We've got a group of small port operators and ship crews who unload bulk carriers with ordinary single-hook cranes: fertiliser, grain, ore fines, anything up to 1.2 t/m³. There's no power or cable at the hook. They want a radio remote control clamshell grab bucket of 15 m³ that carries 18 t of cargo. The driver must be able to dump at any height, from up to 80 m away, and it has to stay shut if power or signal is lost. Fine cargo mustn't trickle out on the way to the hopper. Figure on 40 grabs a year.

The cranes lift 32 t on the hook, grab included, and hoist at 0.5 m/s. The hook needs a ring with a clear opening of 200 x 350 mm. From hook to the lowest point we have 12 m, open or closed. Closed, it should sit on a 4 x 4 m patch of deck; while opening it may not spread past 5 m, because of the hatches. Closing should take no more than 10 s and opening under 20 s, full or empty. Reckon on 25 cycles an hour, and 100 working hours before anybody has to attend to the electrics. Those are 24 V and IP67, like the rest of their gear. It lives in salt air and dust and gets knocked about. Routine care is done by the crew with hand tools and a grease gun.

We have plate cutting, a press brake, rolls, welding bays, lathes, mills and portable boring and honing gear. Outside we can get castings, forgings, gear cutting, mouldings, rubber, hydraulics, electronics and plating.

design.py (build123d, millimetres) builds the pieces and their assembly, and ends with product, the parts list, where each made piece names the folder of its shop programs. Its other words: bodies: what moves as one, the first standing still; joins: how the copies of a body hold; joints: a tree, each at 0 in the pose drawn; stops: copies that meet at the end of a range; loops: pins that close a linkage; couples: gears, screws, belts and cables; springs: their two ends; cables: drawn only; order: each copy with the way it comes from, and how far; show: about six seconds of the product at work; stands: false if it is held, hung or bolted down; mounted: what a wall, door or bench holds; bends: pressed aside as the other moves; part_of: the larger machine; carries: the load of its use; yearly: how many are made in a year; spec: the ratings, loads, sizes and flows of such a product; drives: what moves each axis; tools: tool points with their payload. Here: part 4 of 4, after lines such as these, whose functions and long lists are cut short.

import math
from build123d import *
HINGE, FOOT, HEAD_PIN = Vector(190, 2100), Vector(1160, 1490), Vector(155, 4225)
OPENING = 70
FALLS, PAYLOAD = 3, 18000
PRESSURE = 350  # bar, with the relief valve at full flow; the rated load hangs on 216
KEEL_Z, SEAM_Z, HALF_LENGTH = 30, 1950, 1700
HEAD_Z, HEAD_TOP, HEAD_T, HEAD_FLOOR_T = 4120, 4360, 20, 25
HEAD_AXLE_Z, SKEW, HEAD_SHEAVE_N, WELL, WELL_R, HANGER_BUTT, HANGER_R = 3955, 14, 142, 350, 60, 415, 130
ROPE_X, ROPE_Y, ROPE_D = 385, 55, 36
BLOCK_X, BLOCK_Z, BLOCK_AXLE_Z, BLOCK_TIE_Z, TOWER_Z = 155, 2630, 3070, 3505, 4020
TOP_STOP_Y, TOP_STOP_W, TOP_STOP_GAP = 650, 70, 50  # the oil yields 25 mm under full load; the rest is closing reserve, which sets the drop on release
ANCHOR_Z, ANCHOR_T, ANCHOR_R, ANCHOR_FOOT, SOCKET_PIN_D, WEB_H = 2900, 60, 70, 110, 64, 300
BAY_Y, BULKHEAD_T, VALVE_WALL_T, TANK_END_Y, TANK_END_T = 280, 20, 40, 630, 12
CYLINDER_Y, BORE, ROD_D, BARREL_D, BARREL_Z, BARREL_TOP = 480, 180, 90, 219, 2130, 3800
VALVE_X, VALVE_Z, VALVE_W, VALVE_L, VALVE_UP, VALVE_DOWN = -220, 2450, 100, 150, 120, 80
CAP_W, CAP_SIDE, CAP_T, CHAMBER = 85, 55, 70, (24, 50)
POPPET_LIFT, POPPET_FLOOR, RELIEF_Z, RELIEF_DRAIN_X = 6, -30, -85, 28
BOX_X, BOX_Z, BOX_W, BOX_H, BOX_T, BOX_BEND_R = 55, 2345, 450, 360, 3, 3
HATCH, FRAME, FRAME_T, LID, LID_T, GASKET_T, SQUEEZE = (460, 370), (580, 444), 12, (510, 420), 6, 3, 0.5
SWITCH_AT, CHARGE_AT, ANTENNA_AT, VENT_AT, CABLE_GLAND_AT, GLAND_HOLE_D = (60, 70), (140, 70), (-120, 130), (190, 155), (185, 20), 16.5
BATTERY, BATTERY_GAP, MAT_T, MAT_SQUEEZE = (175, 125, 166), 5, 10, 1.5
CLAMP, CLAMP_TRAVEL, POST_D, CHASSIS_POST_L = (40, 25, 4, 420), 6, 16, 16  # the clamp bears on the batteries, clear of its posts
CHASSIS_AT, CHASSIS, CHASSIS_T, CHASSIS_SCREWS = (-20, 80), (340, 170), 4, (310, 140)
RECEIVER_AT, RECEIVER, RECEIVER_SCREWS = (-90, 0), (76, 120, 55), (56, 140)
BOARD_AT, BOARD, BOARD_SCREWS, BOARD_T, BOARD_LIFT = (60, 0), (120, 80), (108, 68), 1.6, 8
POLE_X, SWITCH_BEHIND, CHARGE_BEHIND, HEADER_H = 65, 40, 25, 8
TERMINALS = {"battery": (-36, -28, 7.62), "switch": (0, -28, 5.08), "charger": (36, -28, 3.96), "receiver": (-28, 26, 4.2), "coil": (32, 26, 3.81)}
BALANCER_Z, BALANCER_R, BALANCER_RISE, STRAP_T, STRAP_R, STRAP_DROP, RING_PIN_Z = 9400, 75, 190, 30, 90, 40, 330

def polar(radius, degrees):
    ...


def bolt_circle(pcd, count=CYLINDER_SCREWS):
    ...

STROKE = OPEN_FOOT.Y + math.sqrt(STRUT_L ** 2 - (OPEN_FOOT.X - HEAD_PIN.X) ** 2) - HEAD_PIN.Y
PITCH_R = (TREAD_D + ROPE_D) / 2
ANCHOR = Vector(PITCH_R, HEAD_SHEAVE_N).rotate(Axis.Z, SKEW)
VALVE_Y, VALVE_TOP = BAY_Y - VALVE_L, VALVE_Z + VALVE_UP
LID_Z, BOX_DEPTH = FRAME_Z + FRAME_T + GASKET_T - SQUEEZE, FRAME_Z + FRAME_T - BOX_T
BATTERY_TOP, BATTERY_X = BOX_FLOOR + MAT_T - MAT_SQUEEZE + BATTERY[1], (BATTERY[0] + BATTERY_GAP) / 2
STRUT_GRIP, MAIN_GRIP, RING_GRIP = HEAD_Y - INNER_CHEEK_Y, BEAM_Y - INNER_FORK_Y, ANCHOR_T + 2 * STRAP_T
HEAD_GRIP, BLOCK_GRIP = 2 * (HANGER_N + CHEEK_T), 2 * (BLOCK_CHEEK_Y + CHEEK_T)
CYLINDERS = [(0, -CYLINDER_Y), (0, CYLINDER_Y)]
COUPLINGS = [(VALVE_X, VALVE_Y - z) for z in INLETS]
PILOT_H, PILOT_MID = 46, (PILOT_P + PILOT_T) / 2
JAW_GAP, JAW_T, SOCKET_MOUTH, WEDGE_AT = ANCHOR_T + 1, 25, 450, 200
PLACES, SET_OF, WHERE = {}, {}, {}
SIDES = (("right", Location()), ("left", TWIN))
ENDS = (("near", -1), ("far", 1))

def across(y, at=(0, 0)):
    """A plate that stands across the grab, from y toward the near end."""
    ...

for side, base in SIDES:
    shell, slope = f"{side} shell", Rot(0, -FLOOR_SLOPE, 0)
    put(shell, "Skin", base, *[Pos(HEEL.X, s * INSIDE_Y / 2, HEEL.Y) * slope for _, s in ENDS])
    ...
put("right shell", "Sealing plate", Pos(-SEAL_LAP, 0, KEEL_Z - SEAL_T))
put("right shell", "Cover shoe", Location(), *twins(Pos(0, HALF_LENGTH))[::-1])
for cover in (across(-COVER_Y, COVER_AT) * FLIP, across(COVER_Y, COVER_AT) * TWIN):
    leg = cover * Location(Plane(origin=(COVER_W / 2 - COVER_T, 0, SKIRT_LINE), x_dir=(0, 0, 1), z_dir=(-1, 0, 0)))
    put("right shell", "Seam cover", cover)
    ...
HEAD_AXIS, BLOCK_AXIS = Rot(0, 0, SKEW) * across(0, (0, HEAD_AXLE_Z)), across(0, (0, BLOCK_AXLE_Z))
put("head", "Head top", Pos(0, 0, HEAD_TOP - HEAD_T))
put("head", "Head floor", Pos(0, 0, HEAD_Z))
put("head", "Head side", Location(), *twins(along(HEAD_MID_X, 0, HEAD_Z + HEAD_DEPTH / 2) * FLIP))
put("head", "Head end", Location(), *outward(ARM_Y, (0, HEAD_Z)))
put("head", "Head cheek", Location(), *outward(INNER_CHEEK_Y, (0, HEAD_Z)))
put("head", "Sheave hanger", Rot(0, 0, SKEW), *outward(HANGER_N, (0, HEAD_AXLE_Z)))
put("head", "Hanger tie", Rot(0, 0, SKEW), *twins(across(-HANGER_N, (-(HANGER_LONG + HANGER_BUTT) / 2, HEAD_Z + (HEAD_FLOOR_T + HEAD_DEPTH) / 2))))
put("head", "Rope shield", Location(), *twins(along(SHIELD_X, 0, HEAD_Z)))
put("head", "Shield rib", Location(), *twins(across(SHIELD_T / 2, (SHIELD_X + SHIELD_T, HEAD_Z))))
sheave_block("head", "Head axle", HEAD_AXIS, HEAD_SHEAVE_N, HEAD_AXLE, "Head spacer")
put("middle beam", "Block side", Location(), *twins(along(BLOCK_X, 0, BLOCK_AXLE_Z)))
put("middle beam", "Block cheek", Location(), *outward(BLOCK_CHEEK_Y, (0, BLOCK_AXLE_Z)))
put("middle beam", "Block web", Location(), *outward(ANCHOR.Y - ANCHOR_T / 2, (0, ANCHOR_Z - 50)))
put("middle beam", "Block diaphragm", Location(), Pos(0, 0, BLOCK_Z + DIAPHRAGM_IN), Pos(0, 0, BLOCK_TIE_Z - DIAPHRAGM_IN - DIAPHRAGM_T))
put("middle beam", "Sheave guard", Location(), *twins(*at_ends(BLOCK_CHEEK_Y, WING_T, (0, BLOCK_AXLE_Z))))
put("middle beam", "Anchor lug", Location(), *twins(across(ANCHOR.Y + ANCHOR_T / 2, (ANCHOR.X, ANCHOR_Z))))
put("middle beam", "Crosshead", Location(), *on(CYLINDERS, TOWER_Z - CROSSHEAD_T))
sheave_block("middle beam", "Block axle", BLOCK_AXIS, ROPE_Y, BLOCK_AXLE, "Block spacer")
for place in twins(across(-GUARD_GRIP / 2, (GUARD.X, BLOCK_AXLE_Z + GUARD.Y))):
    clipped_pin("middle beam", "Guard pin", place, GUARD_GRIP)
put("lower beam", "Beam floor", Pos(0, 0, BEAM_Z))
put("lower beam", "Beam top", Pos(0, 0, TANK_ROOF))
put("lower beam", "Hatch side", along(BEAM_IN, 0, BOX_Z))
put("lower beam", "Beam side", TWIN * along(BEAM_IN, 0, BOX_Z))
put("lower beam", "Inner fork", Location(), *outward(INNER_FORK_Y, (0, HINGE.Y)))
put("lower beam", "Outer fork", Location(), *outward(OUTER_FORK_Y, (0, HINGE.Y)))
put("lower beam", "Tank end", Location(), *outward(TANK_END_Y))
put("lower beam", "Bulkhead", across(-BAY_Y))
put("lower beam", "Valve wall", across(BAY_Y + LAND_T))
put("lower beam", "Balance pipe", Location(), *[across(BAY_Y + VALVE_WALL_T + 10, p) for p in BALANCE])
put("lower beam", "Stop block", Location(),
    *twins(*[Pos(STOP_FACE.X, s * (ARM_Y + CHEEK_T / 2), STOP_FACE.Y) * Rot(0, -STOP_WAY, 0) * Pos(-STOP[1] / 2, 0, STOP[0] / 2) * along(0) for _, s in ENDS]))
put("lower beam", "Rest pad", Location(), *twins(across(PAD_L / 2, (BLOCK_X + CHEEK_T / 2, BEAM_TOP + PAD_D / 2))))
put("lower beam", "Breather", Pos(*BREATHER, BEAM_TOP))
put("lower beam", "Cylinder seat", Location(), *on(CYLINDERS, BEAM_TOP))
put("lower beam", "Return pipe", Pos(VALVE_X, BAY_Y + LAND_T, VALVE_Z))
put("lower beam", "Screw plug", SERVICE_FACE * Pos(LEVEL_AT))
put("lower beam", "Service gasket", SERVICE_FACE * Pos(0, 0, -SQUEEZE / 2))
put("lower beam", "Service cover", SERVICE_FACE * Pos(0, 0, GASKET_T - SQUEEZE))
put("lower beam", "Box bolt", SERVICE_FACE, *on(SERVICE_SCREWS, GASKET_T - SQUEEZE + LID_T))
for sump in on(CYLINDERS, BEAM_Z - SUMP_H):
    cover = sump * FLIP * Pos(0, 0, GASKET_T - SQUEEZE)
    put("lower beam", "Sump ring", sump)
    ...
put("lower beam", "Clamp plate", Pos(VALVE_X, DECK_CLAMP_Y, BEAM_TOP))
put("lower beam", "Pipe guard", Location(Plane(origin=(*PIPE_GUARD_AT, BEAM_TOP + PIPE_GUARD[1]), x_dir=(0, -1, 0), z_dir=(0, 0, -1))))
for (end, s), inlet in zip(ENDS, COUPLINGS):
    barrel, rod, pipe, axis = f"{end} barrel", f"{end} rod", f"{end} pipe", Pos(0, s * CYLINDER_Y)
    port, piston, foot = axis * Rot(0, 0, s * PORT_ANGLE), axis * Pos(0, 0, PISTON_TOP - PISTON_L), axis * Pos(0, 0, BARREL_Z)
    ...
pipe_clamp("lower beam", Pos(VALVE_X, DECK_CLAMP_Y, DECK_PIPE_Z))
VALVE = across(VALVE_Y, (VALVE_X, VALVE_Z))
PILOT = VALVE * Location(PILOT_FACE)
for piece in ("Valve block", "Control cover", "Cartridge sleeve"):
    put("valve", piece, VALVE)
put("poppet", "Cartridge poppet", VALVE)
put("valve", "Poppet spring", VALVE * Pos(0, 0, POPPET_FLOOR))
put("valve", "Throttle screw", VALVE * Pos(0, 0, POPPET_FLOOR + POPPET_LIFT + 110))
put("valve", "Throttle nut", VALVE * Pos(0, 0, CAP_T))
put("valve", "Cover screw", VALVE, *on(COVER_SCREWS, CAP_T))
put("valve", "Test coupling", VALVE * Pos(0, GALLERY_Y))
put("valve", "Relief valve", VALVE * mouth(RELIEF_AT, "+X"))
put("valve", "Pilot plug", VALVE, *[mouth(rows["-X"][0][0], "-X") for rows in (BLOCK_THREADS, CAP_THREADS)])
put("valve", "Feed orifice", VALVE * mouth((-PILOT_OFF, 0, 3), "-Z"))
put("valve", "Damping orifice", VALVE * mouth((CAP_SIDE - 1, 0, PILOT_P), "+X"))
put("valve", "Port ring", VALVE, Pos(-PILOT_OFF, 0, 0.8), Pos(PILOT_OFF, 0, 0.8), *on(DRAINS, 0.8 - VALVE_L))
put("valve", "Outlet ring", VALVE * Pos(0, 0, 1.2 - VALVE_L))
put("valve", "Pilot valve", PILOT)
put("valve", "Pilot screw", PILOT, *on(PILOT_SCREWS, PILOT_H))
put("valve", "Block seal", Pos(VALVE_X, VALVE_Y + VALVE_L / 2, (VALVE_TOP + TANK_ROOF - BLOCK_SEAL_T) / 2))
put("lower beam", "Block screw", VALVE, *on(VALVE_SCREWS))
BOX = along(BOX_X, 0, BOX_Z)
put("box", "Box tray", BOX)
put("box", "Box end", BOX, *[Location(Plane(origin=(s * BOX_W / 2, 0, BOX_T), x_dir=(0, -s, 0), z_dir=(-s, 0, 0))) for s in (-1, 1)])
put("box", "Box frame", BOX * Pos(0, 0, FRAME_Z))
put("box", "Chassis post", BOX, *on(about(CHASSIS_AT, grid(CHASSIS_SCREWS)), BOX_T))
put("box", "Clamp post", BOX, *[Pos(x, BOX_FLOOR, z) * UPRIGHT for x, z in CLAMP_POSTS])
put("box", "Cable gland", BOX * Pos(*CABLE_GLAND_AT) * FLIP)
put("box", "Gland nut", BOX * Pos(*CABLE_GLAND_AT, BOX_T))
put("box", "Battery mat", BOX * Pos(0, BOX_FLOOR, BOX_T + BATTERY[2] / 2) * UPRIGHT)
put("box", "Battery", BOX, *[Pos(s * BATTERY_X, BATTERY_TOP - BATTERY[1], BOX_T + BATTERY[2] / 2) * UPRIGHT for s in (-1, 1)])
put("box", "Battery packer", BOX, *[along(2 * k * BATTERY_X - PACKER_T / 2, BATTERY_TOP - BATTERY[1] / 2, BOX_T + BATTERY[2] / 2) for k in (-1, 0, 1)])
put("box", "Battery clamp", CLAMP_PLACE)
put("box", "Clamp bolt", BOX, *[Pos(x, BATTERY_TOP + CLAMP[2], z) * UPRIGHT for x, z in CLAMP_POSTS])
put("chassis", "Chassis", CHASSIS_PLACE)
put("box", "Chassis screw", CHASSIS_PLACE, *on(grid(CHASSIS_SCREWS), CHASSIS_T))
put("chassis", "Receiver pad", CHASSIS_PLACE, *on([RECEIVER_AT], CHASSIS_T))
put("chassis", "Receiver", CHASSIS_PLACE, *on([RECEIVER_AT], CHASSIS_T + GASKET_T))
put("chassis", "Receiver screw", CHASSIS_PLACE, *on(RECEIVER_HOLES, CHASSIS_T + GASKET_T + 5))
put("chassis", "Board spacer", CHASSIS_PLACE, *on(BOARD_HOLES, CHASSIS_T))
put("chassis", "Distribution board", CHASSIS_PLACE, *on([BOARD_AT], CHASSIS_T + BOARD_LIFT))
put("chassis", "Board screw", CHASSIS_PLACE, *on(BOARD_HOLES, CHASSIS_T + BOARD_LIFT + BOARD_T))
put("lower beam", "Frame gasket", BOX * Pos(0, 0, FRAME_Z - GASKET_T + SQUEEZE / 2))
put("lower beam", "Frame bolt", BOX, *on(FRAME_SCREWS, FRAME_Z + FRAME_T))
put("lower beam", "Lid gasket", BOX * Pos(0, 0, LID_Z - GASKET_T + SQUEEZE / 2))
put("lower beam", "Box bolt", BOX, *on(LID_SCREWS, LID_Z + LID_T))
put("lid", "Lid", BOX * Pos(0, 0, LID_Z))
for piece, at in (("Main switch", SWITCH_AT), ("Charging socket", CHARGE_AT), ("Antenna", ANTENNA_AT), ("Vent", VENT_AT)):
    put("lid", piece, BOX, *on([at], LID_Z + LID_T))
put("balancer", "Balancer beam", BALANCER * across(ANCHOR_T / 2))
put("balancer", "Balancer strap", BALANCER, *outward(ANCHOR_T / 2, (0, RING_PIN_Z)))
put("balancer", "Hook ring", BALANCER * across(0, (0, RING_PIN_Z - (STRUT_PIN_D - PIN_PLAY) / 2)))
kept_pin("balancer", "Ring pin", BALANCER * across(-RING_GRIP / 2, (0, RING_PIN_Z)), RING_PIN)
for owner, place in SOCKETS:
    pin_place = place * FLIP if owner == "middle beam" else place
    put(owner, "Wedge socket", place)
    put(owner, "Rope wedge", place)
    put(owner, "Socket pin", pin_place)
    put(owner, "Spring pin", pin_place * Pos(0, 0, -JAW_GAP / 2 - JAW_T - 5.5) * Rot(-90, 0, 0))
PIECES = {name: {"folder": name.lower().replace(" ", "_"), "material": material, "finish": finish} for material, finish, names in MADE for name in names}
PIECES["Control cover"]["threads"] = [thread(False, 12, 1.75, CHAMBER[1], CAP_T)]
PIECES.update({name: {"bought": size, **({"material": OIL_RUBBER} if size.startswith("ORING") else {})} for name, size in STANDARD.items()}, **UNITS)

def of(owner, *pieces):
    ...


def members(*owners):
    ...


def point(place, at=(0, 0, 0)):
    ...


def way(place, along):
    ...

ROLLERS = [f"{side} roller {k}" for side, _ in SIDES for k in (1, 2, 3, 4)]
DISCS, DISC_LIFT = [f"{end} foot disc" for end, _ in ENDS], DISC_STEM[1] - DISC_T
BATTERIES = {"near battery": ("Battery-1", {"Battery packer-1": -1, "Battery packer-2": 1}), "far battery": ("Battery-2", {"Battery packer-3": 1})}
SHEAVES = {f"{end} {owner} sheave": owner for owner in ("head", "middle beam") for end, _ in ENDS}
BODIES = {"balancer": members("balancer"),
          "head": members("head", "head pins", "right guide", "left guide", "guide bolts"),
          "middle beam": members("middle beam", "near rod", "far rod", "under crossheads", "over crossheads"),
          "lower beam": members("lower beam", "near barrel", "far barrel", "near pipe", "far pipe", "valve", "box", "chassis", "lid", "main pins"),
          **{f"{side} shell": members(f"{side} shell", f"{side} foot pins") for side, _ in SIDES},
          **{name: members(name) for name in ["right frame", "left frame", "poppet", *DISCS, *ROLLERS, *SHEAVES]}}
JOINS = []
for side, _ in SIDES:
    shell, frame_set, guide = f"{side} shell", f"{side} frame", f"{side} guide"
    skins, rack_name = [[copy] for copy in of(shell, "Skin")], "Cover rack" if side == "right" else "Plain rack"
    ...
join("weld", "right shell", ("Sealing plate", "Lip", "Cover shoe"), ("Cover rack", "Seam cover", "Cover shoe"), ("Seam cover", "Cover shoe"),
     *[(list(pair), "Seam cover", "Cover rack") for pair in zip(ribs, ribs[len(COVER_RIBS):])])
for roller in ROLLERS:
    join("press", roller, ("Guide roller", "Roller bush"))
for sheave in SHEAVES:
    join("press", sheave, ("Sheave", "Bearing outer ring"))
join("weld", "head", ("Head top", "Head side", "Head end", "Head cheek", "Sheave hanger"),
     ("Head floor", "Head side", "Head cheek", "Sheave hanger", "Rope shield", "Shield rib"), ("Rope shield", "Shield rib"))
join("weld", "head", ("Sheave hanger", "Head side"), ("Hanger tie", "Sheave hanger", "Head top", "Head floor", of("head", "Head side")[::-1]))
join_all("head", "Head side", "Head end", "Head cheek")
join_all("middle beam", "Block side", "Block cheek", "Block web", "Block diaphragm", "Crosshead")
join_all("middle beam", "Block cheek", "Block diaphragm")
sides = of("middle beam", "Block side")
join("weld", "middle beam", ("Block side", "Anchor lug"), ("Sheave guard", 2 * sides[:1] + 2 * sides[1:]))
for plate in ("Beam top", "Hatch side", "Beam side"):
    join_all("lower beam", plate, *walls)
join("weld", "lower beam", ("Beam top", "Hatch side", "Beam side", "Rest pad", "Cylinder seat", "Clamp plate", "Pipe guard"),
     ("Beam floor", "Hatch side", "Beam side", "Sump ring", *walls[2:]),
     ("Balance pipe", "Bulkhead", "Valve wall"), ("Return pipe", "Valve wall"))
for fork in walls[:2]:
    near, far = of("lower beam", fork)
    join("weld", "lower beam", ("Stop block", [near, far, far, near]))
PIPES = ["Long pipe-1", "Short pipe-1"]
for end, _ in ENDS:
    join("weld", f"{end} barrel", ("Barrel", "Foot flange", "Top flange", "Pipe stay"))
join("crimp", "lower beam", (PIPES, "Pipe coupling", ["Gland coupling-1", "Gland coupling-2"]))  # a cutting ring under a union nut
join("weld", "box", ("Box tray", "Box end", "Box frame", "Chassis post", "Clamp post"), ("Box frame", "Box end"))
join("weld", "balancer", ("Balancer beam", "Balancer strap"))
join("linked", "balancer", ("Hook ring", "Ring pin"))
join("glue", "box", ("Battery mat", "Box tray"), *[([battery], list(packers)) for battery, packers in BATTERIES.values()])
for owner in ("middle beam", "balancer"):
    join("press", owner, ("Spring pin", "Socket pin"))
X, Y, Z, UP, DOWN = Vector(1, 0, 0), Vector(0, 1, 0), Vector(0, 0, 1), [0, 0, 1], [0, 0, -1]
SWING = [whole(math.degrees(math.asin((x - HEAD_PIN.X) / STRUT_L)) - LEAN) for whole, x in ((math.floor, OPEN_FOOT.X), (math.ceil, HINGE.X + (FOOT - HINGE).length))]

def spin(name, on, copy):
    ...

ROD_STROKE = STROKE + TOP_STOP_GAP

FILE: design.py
JOINTS = [{"name": "rope draw", "type": "cord", "on": "balancer", "moves": "head", "at": [ROPE_X, ROPE_Y, BALANCER_Z - WEDGE_AT], "axis": DOWN,
           "range": [-FALLS * STROKE, FALLS * TOP_STOP_GAP], "after": {"cylinders": TOP_STOP_GAP}, "holds_by": "load"},
          {"name": "tackle", "type": "slide", "on": "head", "moves": "middle beam", "at": [0, 0, BLOCK_AXLE_Z], "axis": DOWN, "range": [-TOP_STOP_GAP, STROKE],
           "holds_by": "load"},
          {"name": "cylinders", "type": "slide", "on": "middle beam", "moves": "lower beam", "at": [0, -CYLINDER_Y, BARREL_TOP], "axis": DOWN, "range": [0, ROD_STROKE],
           "after": {"rope draw": FALLS * TOP_STOP_GAP}},
          {"name": "cartridge", "type": "slide", "on": "lower beam", "moves": "poppet", "at": point(VALVE), "axis": way(VALVE, (0, 0, 1)), "range": [0, POPPET_LIFT],
           "holds_by": "load"},
          *[{"name": name, "type": "slide", "on": "lower beam", "moves": name, "at": [*at, BARREL_Z], "axis": UP, "range": [0, DISC_LIFT], "holds_by": "load"}
            for name, at in zip(DISCS, CYLINDERS)],
          *[{"name": f"{side} shell", "type": "hinge", "on": "lower beam", "moves": f"{side} shell", "at": point(base * across(0, HINGE)),
             "axis": way(base, (0, -1, 0)), "range": [0, OPENING]} for side, base in SIDES],
          *[{"name": f"{side} frame", "type": "hinge", "on": "head", "moves": f"{side} frame", "at": point(base * across(0, HEAD_PIN)),
             "axis": way(base, (0, -1, 0)), "range": SWING} for side, base in SIDES],
          *[spin(name, owner, of(name, "Sheave")[0]) for name, owner in SHEAVES.items()],
          *[spin(name, "head", of(name, "Guide roller")[0]) for name in ROLLERS]]
LOOPS = [{"between": [f"{side} frame", f"{side} shell"], "at": point(base * across(0, FOOT)), "axis": [0, 1, 0]} for side, base in SIDES]
COUPLES = [{"follows": "tackle", "drive": "rope draw", "ratio": -1 / FALLS, "cable": True},
           {"follows": "left shell", "drive": "right shell", "ratio": 1, "between": ["Gear segment-4", "Gear segment-1"]},
           {"follows": "left frame", "drive": "right frame", "ratio": 1, "between": ["Strut sector-4", "Strut sector-1"]}]
STOPS = [{"joint": "right shell", "at": 0, "between": ["Lip-1", "Lip-2"]}, {"joint": "right shell", "at": OPENING, "between": ["Arm-1", "Stop block-1"]},
         {"joint": "cylinders", "at": 0, "between": ["Block side-1", "Rest pad-1"]}, {"joint": "cylinders", "at": ROD_STROKE, "between": ["Arm-1", "Stop block-1"]},
         {"joint": "tackle", "at": -TOP_STOP_GAP, "between": ["Block side-1", "Head cheek-1"]},
         {"joint": "cartridge", "at": 0, "between": ["Cartridge poppet-1", "Cartridge sleeve-1"]},
         {"joint": "cartridge", "at": POPPET_LIFT, "between": ["Cartridge poppet-1", "Throttle screw-1"]},
         *[{"joint": name, "at": at, "between": [f"Foot disc-{k + 1}", f"{piece}-{k + 1}"]}
           for k, name in enumerate(DISCS) for at, piece in ((0, "Foot plate"), (DISC_LIFT, "Disc screw"))]]

# Ropes and wires


def rope(base):
    """From the balancer, round a sheave of the middle beam and one of the head, to its anchor."""
    low, high = base * across(ROPE_Y, (0, BLOCK_AXLE_Z)), base * HEAD_AXIS * Pos(0, 0, -HEAD_SHEAVE_N)
    through = [[body, point(base, at), DOWN] for body, at in (("balancer", (ROPE_X, ROPE_Y, BALANCER_Z - WEDGE_AT)), ("head", (ROPE_X, ROPE_Y, HEAD_TOP)))]
    for body, sheave, start in (("middle beam", low, 0), ("head", high, 180)):
        through += [[body, point(sheave, polar(PITCH_R, a)), way(sheave, polar(1, a - 90))] for a in range(start, start - 181, -30)]
    return {"d": ROPE_D, "finish": "dark grey steel", "through": through + [["middle beam", point(base, (ANCHOR.X, ANCHOR.Y, ANCHOR_Z + WEDGE_AT)), DOWN]]}


def wire(d, colour, *stations):
    """Stations are (point, direction) in the equipment box."""
    return {"d": d, "finish": f"{colour} plastic", "through": [["lower beam", point(BOX, at), way(BOX, direction)] for at, direction in stations]}


def terminal(name, shift=0):
    x, y, pitch = TERMINALS[name]
    return Vector(*CHASSIS_AT, BOX_T + CHASSIS_POST_L + CHASSIS_T + BOARD_LIFT + BOARD_T + HEADER_H) + Vector(BOARD_AT) + Vector(x + shift * pitch, y)


def pole(x):
    return Vector(x, BATTERY_TOP + 6, BOX_T + BATTERY[2] / 2 + 15)


def receiver_gland(y):
    return Vector(*CHASSIS_AT, BOX_T + CHASSIS_POST_L + CHASSIS_T + GASKET_T + RECEIVER[2] + 10) + Vector(RECEIVER_AT) + Y * y


def lid_loop(z):
    """Slack enough to lift the lid off and pull the plugs."""
    return [((0, 160, z), -X), ((-70, 125, z), -Y), ((-10, 85, z - 15), X)]


PANEL_Z, COIL_PLUG = LID_Z + LID_T, (BOX.inverse() * PILOT * Pos(PILOT_MID, 66, PILOT_H + 25)).position
CORES = (("red", -0.5), ("black", 0.5))
CABLES = [*[rope(base) for _, base in SIDES],
          wire(3, "black", (pole(POLE_X - BATTERY_X), Y), (pole(0) + Y * 30, X), (pole(BATTERY_X - POLE_X), -Y)),
          wire(3, "red", (pole(-BATTERY_X - POLE_X), Y), ((-75, 5, 115), X), (terminal("battery", CORES[0][1]), -Z)),
          wire(3, "black", (pole(BATTERY_X + POLE_X), Y), ((75, 5, 115), -X), (terminal("battery", CORES[1][1]), -Z)),
          *[wire(3, colour, (Vector(*at, PANEL_Z - behind) + X * 10 * shift, -Z), *lid_loop(lane + 10 * shift), (terminal(name, shift), -Z))
            for name, at, behind, lane in (("switch", SWITCH_AT, SWITCH_BEHIND, 165), ("charger", CHARGE_AT, CHARGE_BEHIND, 190)) for colour, shift in CORES],
          wire(7, "grey", (receiver_gland(-40), Z), ((-50, 75, 140), X), (terminal("receiver"), -Z)),
          wire(5, "black", ((*ANTENNA_AT, PANEL_Z - 20), -Z), ((-190, 100, 190), -Y), ((-155, 40, 165), X), ((-120, 85, 150), Y), (receiver_gland(40), -Z)),
          wire(6, "black", (terminal("coil"), Z), ((150, 110, 90), (1, -1, 0)), ((*CABLE_GLAND_AT, 15), -Z), ((*CABLE_GLAND_AT, -30), -Z), (COIL_PLUG, -Z))]

# Order of assembly. A way is given in the piece's own axes; OUT and IN run along the lips, from the nearer end and from the middle.

OUT, IN = 1, -1


def fit(owner, *rows):
    steps = []
    for piece, direction, travel in rows:
        ways = {}
        for copy in piece if isinstance(piece, list) else of(owner, piece):
            side = (0, math.copysign(1, WHERE[copy].position.Y) * direction, 0) if isinstance(direction, int) else way(WHERE[copy], direction)
            ways.setdefault(tuple(side), []).append(copy)
        steps += [{"put": batch, "from": list(side), "travel": travel} for side, batch in ways.items()]
    return steps


def group(name, first, *steps):
    return {"group": name, "steps": [{"put": first}, *[step for rows in steps for step in (rows if isinstance(rows, list) else [rows])]]}


def bring(name, side, travel):
    return {"put": [f"@{name}"], "from": list(side), "travel": travel}


def pin_steps(owner, piece, keeper, grip):
    return fit(owner, (piece, Z, grip + 40), (f"{keeper} keeper", Y, 60), (f"{keeper} keeper bolt", Z, 60), ("Grease nipple", Z, 40))


def sheave_steps(owner, side, axle, grip):
    return [bring(f"{owner} sheaves", side, 900), *pin_steps(owner, axle, "Large", grip)]


def cylinder_steps(barrel):
    """The screws come down past the top flange, and move in over their holes."""
    screws = zip(of(barrel, "Flange screw"), bolt_circle(40))
    return [bring(barrel, UP, 600), *[{"put": [screw], "path": [[0, 0, 70], list(aside), [0, 0, 1400]]} for screw, aside in screws]]


def main_pin_steps():
    """The washers come down outside the lower beam, and slide in through its fork."""
    washers = [{"put": [copy], "path": [[math.copysign(210, WHERE[copy].position.X), 0, 0], [0, 0, 700]]} for copy in of("main pins", "Main washer")]
    return washers + pin_steps("main pins", "Main pin", "Large", MAIN_GRIP)


def strut_pin_steps(owner, side):
    return fit(owner, ("Strut washer", side, 250)) + pin_steps(owner, "Strut pin", "Small", STRUT_GRIP)


def socket_steps(owner):
    pairs = zip(of(owner, "Wedge socket"), of(owner, "Rope wedge"))
    sockets = [{"put": [socket, wedge], "from": way(WHERE[socket], Y), "travel": 200} for socket, wedge in pairs]
    return sockets + fit(owner, ("Socket pin", Z, 160), ("Spring pin", Z, 100))


# Shells, frames and rope guides
ORDER = []
for side, base in SIDES:
    shell, frame_set, guide = f"{side} shell", f"{side} frame", f"{side} guide"
    bosses, struts = of(shell, "Foot boss"), of(frame_set, "Strut")
    ORDER.append(group(shell, of(shell, "Lip"), fit(
        shell, ("Skin", OUT, 1800), ("Middle rib", Z, 1800), ("Foot lug", OUT, 1150), (bosses[2:], OUT, 60), ("Lug tie", OUT, 200), ("Floor rib", OUT, 1000),
        ("Arm", OUT, 1000), ("Arm horn", Y, 150), (bosses[:2], OUT, 60), ("Hinge boss", OUT, 150), ("Gear segment", IN, 80), ("Gear dowel", IN, 90),
        ("Torque tube", Z, 3500), ("Brace", OUT, 1000), ("End plate", OUT, 100), ("Top band", OUT, 100), ("Cover rack", OUT, 100),
        ("Plain rack", OUT, 100), ("Sealing plate", -Z, 100), ("Cover rib", OUT, 150), ("Seam cover", OUT, 150), ("Cover shoe", -Z, 100),
        ("Seam skirt", IN, 100), ("Skirt bar", IN, 100), ("Skirt bolt", Z, 40), ("Main bush", -Z, 80))))
    ORDER.append(group(frame_set, struts[:1], fit(
        frame_set, ("Cross tube", X, 200), (struts[1:], OUT, 200), ("Strut eye", -X, 100), ("Strut sector", X, 60), ("Ladder rail", Z, 150),
        ("Ladder rung", Y, 100), ("Stirrup", X, 100), ("Cross plate", Z, 100), ("Strut bush", -Z, 80))))
    rollers = [name for name in ROLLERS if name.startswith(side)]
    ORDER += [group(name, of(name, "Guide roller"), fit(name, ("Roller bush", -Z, 50))) for name in rollers]
    ORDER.append(group(guide, of(guide, "Guide base"), fit(guide, ("Guide cheek", Y, 100), ("Guide end", Y, 200)), [bring(name, UP, 200) for name in rollers],
                       fit(guide, ("Roller pin", Z, 260), ("Pin circlip", -Z, 30))))

# Sheaves take their bearings, and are stacked in pairs between their spacers
for (name, owner), inner in zip(SHEAVES.items(), of("head", "Bearing inner ring") + of("middle beam", "Bearing inner ring")):
    ORDER.append(group(name, of(name, "Sheave"), fit(name, ([*of(name, "Bearing outer ring"), inner], Z, 120), ("Hub circlip", Z, 30))))
for owner, spacer, axis in (("head", "Head spacer", HEAD_AXIS), ("middle beam", "Block spacer", BLOCK_AXIS)):
    ORDER.append(group(f"{owner} sheaves", of(owner, spacer), [bring(f"{end} {owner} sheave", way(axis, -s * Z), 60) for end, s in ENDS],
                       fit(owner, ("Side spacer", Z, 40))))

# Cylinders
for (end, _), pipe in zip(ENDS, PIPES):
    barrel, rod = f"{end} barrel", f"{end} rod"
    ORDER.append(group(f"{end} piston", of(rod, "Piston"),
                       fit(rod, ("Check valve", Z, 50), ("Rod back-up ring", Z, 30), ("Rod ring", Z, 30), ("Piston seal", -Z, 60), ("Piston guide ring", -Z, 110))))
    ORDER.append(group(rod, of(rod, "Rod"), bring(f"{end} piston", DOWN, 60), fit(rod, ("Piston screw", Z, 130))))
    ORDER.append(group(f"{end} gland", of(barrel, "Gland"),
                       fit(barrel, ("Rod guide ring", -Z, 100), ("Rod seal", Z, 60), ("Wiper", Z, 30), ("Gland back-up ring", -Z, 60), ("Gland ring", -Z, 60))))
    ORDER.append(group(f"{end} foot valve", of(barrel, "Foot plate"), fit(barrel, (members(f"{end} foot disc"), Z, 20), ("Disc screw", Z, 30))))
    ORDER.append(group(barrel, of(barrel, "Barrel"), fit(barrel, ("Foot flange", -Z, 550), ("Top flange", Z, 80), ("Pipe stay", X, 60), ("Spigot ring", -Z, 520)),
                       bring(f"{end} foot valve", DOWN, 50), fit(barrel, ("Suction strainer", -Z, 30), ("Foot screw", Z, 60)),
                       bring(rod, UP, 1750), bring(f"{end} gland", UP, 200), fit(barrel, ("Gland screw", Z, 110))))
    ORDER.append(group(f"{end} pipe", [pipe], fit(f"{end} pipe", ("Gland coupling", -X, 50))))

# Valve stack and equipment box
port_rings = of("valve", "Port ring")
ORDER += [
    *[group(name, [battery], fit("box", *[([packer], Z * side, 20) for packer, side in packers.items()])) for name, (battery, packers) in BATTERIES.items()],
    group("throttle", ["Throttle screw-1"], fit("valve", ("Throttle nut", -Z, 120))),
    group("control cover", ["Control cover-1"],
          fit("valve", ("Feed orifice", Z, 20), ("Damping orifice", Z, 20), (["Pilot plug-2"], Z, 20), (port_rings[:2], -Z, 10)),
          bring("throttle", way(VALVE, Z), 120)),
    group("valve", ["Valve block-1"], fit("valve", ("Test coupling", Z, 30), ("Relief valve", Z, 60), (["Pilot plug-1"], Z, 20), (port_rings[2:], -Z, 10),
                                          ("Outlet ring", -Z, 10), (["Cartridge sleeve-1", "Cartridge poppet-1"], Z, 100), ("Poppet spring", Z, 60)),
          bring("control cover", way(VALVE, Z), 100), fit("valve", ("Cover screw", Z, 120), ("Pilot valve", Z, 60), ("Pilot screw", Z, 80), ("Block seal", Z, 30))),
    group("chassis", ["Chassis-1"], fit("chassis", ("Receiver pad", Z, 20), ("Receiver", Z, 30), ("Receiver screw", Z, 30), ("Board spacer", Z, 20),
                                        ("Distribution board", Z, 20), ("Board screw", Z, 30))),
    group("box", ["Box tray-1"], fit("box", ("Chassis post", Z, 250), ("Clamp post", -Y, 200), ("Box end", -Z, 50), ("Box frame", Z, 50), ("Cable gland", Z, 40),
                                     ("Gland nut", Z, 250), ("Battery mat", -Y, 260)),
          bring("chassis", way(BOX, Z), 260),
          fit("box", ("Chassis screw", Z, 250)), [bring(name, way(BOX, Z), 260) for name in BATTERIES], fit("box", ("Battery clamp", -Y, 120), ("Clamp bolt", Z, 40))),
    group("lid", ["Lid-1"], fit("lid", ("Main switch", Z, 60), ("Charging socket", Z, 50), ("Antenna", Z, 40), ("Vent", Z, 30)))]

# The three beams and the balancer; the valve stack enters through the hatch, before the box closes it. The tanks are flushed before their sumps are shut.
clamps = of("lower beam", "Pipe clamp")
ORDER += [
    group("lower beam", ["Beam floor-1"],
          fit("lower beam", ("Bulkhead", Y, 100), ("Valve wall", Y, 100), ("Balance pipe", Z, 700), ("Return pipe", Y, 60), ("Tank end", Y, 100),
              ("Beam side", Z, 100), ("Hatch side", Z, 100), ("Inner fork", Z, 200), ("Stop block", OUT, 200), ("Outer fork", Z, 100),
              ("Beam top", Z, 100), ("Cylinder seat", Z, 60), ("Sump ring", -Z, 60), ("Rest pad", Y, 60), ("Clamp plate", Z, 30), ("Pipe guard", -Z, 60),
              ("Breather", Z, 30)),
          {"put": ["@valve"], "path": [[0, -100, 0], [0, 0, -90], [700, 0, 0]]},
          {"put": of("lower beam", "Block screw"), "path": [[0, -300, 0], [0, 0, -90], [700, 0, 0]]}, fit("lower beam", ("Pipe coupling", Z, 80)),
          cylinder_steps("near barrel"), cylinder_steps("far barrel"),
          fit("lower beam", (clamps[::2], -Z, 60)), [bring(f"{end} pipe", s * Y, 1100) for end, s in ENDS],
          fit("lower beam", (clamps[1::2], Z, 60), ("Pipe clamp screw", Z, 60), ("Sump gasket", Z, 30), ("Sump cover", Z, 30), ("Sump bolt", Z, 50), ("Screw plug", Z, 30)),
          fit("lower beam", ("Frame gasket", Z, 30)), bring("box", way(BOX, Z), 300), fit("lower beam", ("Frame bolt", Z, 50), ("Lid gasket", Z, 30)),
          bring("lid", way(BOX, Z), 80), fit("lower beam", ("Service gasket", Z, 30), ("Service cover", Z, 30), ("Box bolt", Z, 40))),
    group("middle beam", sides[:1],
          [{"put": of("middle beam", piece), "from": [-1, 0, 0], "travel": 350} for piece in ("Block cheek", "Block diaphragm", "Block web", "Crosshead")],
          fit("middle beam", (sides[1:], Z, 100), ("Sheave guard", X, 100), ("Anchor lug", X, 100)),
          sheave_steps("middle beam", [1, 0, 0], "Block axle", BLOCK_GRIP),
          fit("middle beam", ("Guard pin", Z, 320), ("Pin circlip", -Z, 30)), socket_steps("middle beam")),
    group("head", ["Head top-1"], fit("head", ("Sheave hanger", -Y, 100), ("Hanger tie", Z, 60), ("Head cheek", -Y, 100), ("Head floor", -Z, 350),
                                      ("Head side", -Z, 200), ("Head end", Z, 100), ("Rope shield", -Y, 100), ("Shield rib", -Y, 100)),
          sheave_steps("head", DOWN, "Head axle", HEAD_GRIP), [bring(f"{side} guide", UP, 100) for side, _ in SIDES], fit("guide bolts", ("Guide bolt", Z, 60))),
    group("balancer", ["Balancer beam-1"], fit("balancer", ("Balancer strap", Z, 60), ("Hook ring", Y, 200)), pin_steps("balancer", "Ring pin", "Small", RING_GRIP),
          socket_steps("balancer"))]

# The grab is built up from its shells
ORDER += [
    {"put": ["@right shell"]}, bring("left shell", [-1, 0, 0], 500), bring("lower beam", UP, 700), *main_pin_steps(),
    *fit("under crossheads", ("Ball washer", -Z, 60), ("Ball seat", -Z, 60)), bring("middle beam", UP, 1550),
    *fit("over crossheads", ("Ball seat", Z, 60), ("Ball washer", Z, 60), ("Rod screw", Z, 240)),
    *[step for side, base in SIDES for step in [bring(f"{side} frame", way(base, X), 900), *strut_pin_steps(f"{side} foot pins", Y)]],
    bring("head", UP, 900), *strut_pin_steps("head pins", -Y), bring("balancer", UP, 300)]


def state(seconds, sunk, extended, lift=0):
    """The middle beam has sunk so far under the head, the rods are so far out, and the poppet is so far off its seat; the foot discs lift with it."""
    turns = {f"{end} {owner} sheave": s * falls * math.degrees(sunk / PITCH_R) for owner, falls in (("head", 1), ("middle beam", 2)) for end, s in ENDS}
    return {"move": {"rope draw": -FALLS * sunk, "cylinders": extended, "cartridge": lift, **dict.fromkeys(DISCS, DISC_LIFT * lift / POPPET_LIFT), **turns},
            "seconds": seconds}


product = {
    "name": "Radio remote control clamshell grab, 15 m3", "yearly": 40, "part_of": "single-hook ship or harbour crane", "stands": False, "mounted": ["Hook ring-1"],
    "pieces": PIECES, "bodies": BODIES, "joins": JOINS, "joints": JOINTS, "loops": LOOPS, "couples": COUPLES, "stops": STOPS, "order": ORDER,
    "bends": [[skirt, rack] for skirt, rack in zip(of("right shell", "Seam skirt"), of("left shell", "Plain rack")[::-1])],
    # Supply: one rail, 24 V from two 12 V 24 Ah blocks in series, on J1, through a 5 A fuse on the distribution board and the main switch on J5.
    # Receiver: 24 V, 30 mA, on a six-core cable from J2. Antenna: coaxial lead to the receiver.
    # Stop: the handset's stop button, or the loss of its signal, drops the receiver's stop relay, whose contact lies in the coil's supply.
    # Pilot valve: 24 V, 1.2 A, through the stop relay's and the function relay's contacts in series, with a freewheel diode, on a two-core cable from J3
    # through the gland. Without current the cylinders stay locked.
    # Charging socket: 28.8 V, 3 A, two cores to J4 behind the fuse. The crane's hoist drives the ropes; there are no motors, encoders or sensors.
    "cables": CABLES,
    "springs": [{"copy": "Poppet spring-1", "from": ["poppet", point(VALVE, (0, 0, POPPET_FLOOR))], "to": ["lower beam", point(VALVE, (0, 0, CHAMBER[1]))]}],
    # The one axis that the radio works: both cylinders hold 824 kN at 216 bar, and the shut valve is their brake.
    # At 1200 kN the relief valve opens; the rods then give no further than the top stops allow, and the lips stay shut.
    # With no pump they only hold and let go: the load draws them out, and the middle beam's weight pushes them home
    "drives": [{"joint": "cylinders", "by": ["Barrel-1", "Piston-1"], "rated": 824000, "peak": 1200000, "speed": 135, "brake": True}],
    "tools": [{"on": "Lip-1", "at": [0, 0, KEEL_Z], "payload_kg": PAYLOAD}],
    "show": [state(0.1, 0, 0, POPPET_LIFT), state(0.15, -TOP_STOP_GAP, TOP_STOP_GAP, POPPET_LIFT), state(2.7, -TOP_STOP_GAP, ROD_STROKE, POPPET_LIFT),
             state(0.1, -TOP_STOP_GAP, ROD_STROKE), state(1.1, STROKE, 0), state(2, 0, 0)],
    "carries": [{"on": [f"Skin-{k + 1}" for k in range(4)], "newtons": PAYLOAD * 9.81}],
    "spec": {"grams": 10300000, "volts": 24, "watts": 30, "ip": 67,
             "loads": [{"in": copy, "bar": PRESSURE} for copy in ("Barrel-1", "Barrel-2", *PIPES)],
             "flows": [{"of": "hydraulic oil", "bar": PRESSURE, "in": [*COUPLINGS[0], VALVE_TOP], "out": [VALVE_X, BAY_Y + VALVE_WALL_T / 2, VALVE_Z],
                        "open": {"cartridge": POPPET_LIFT}, "shut": {"cartridge": 0}, "bore": 8}]}}
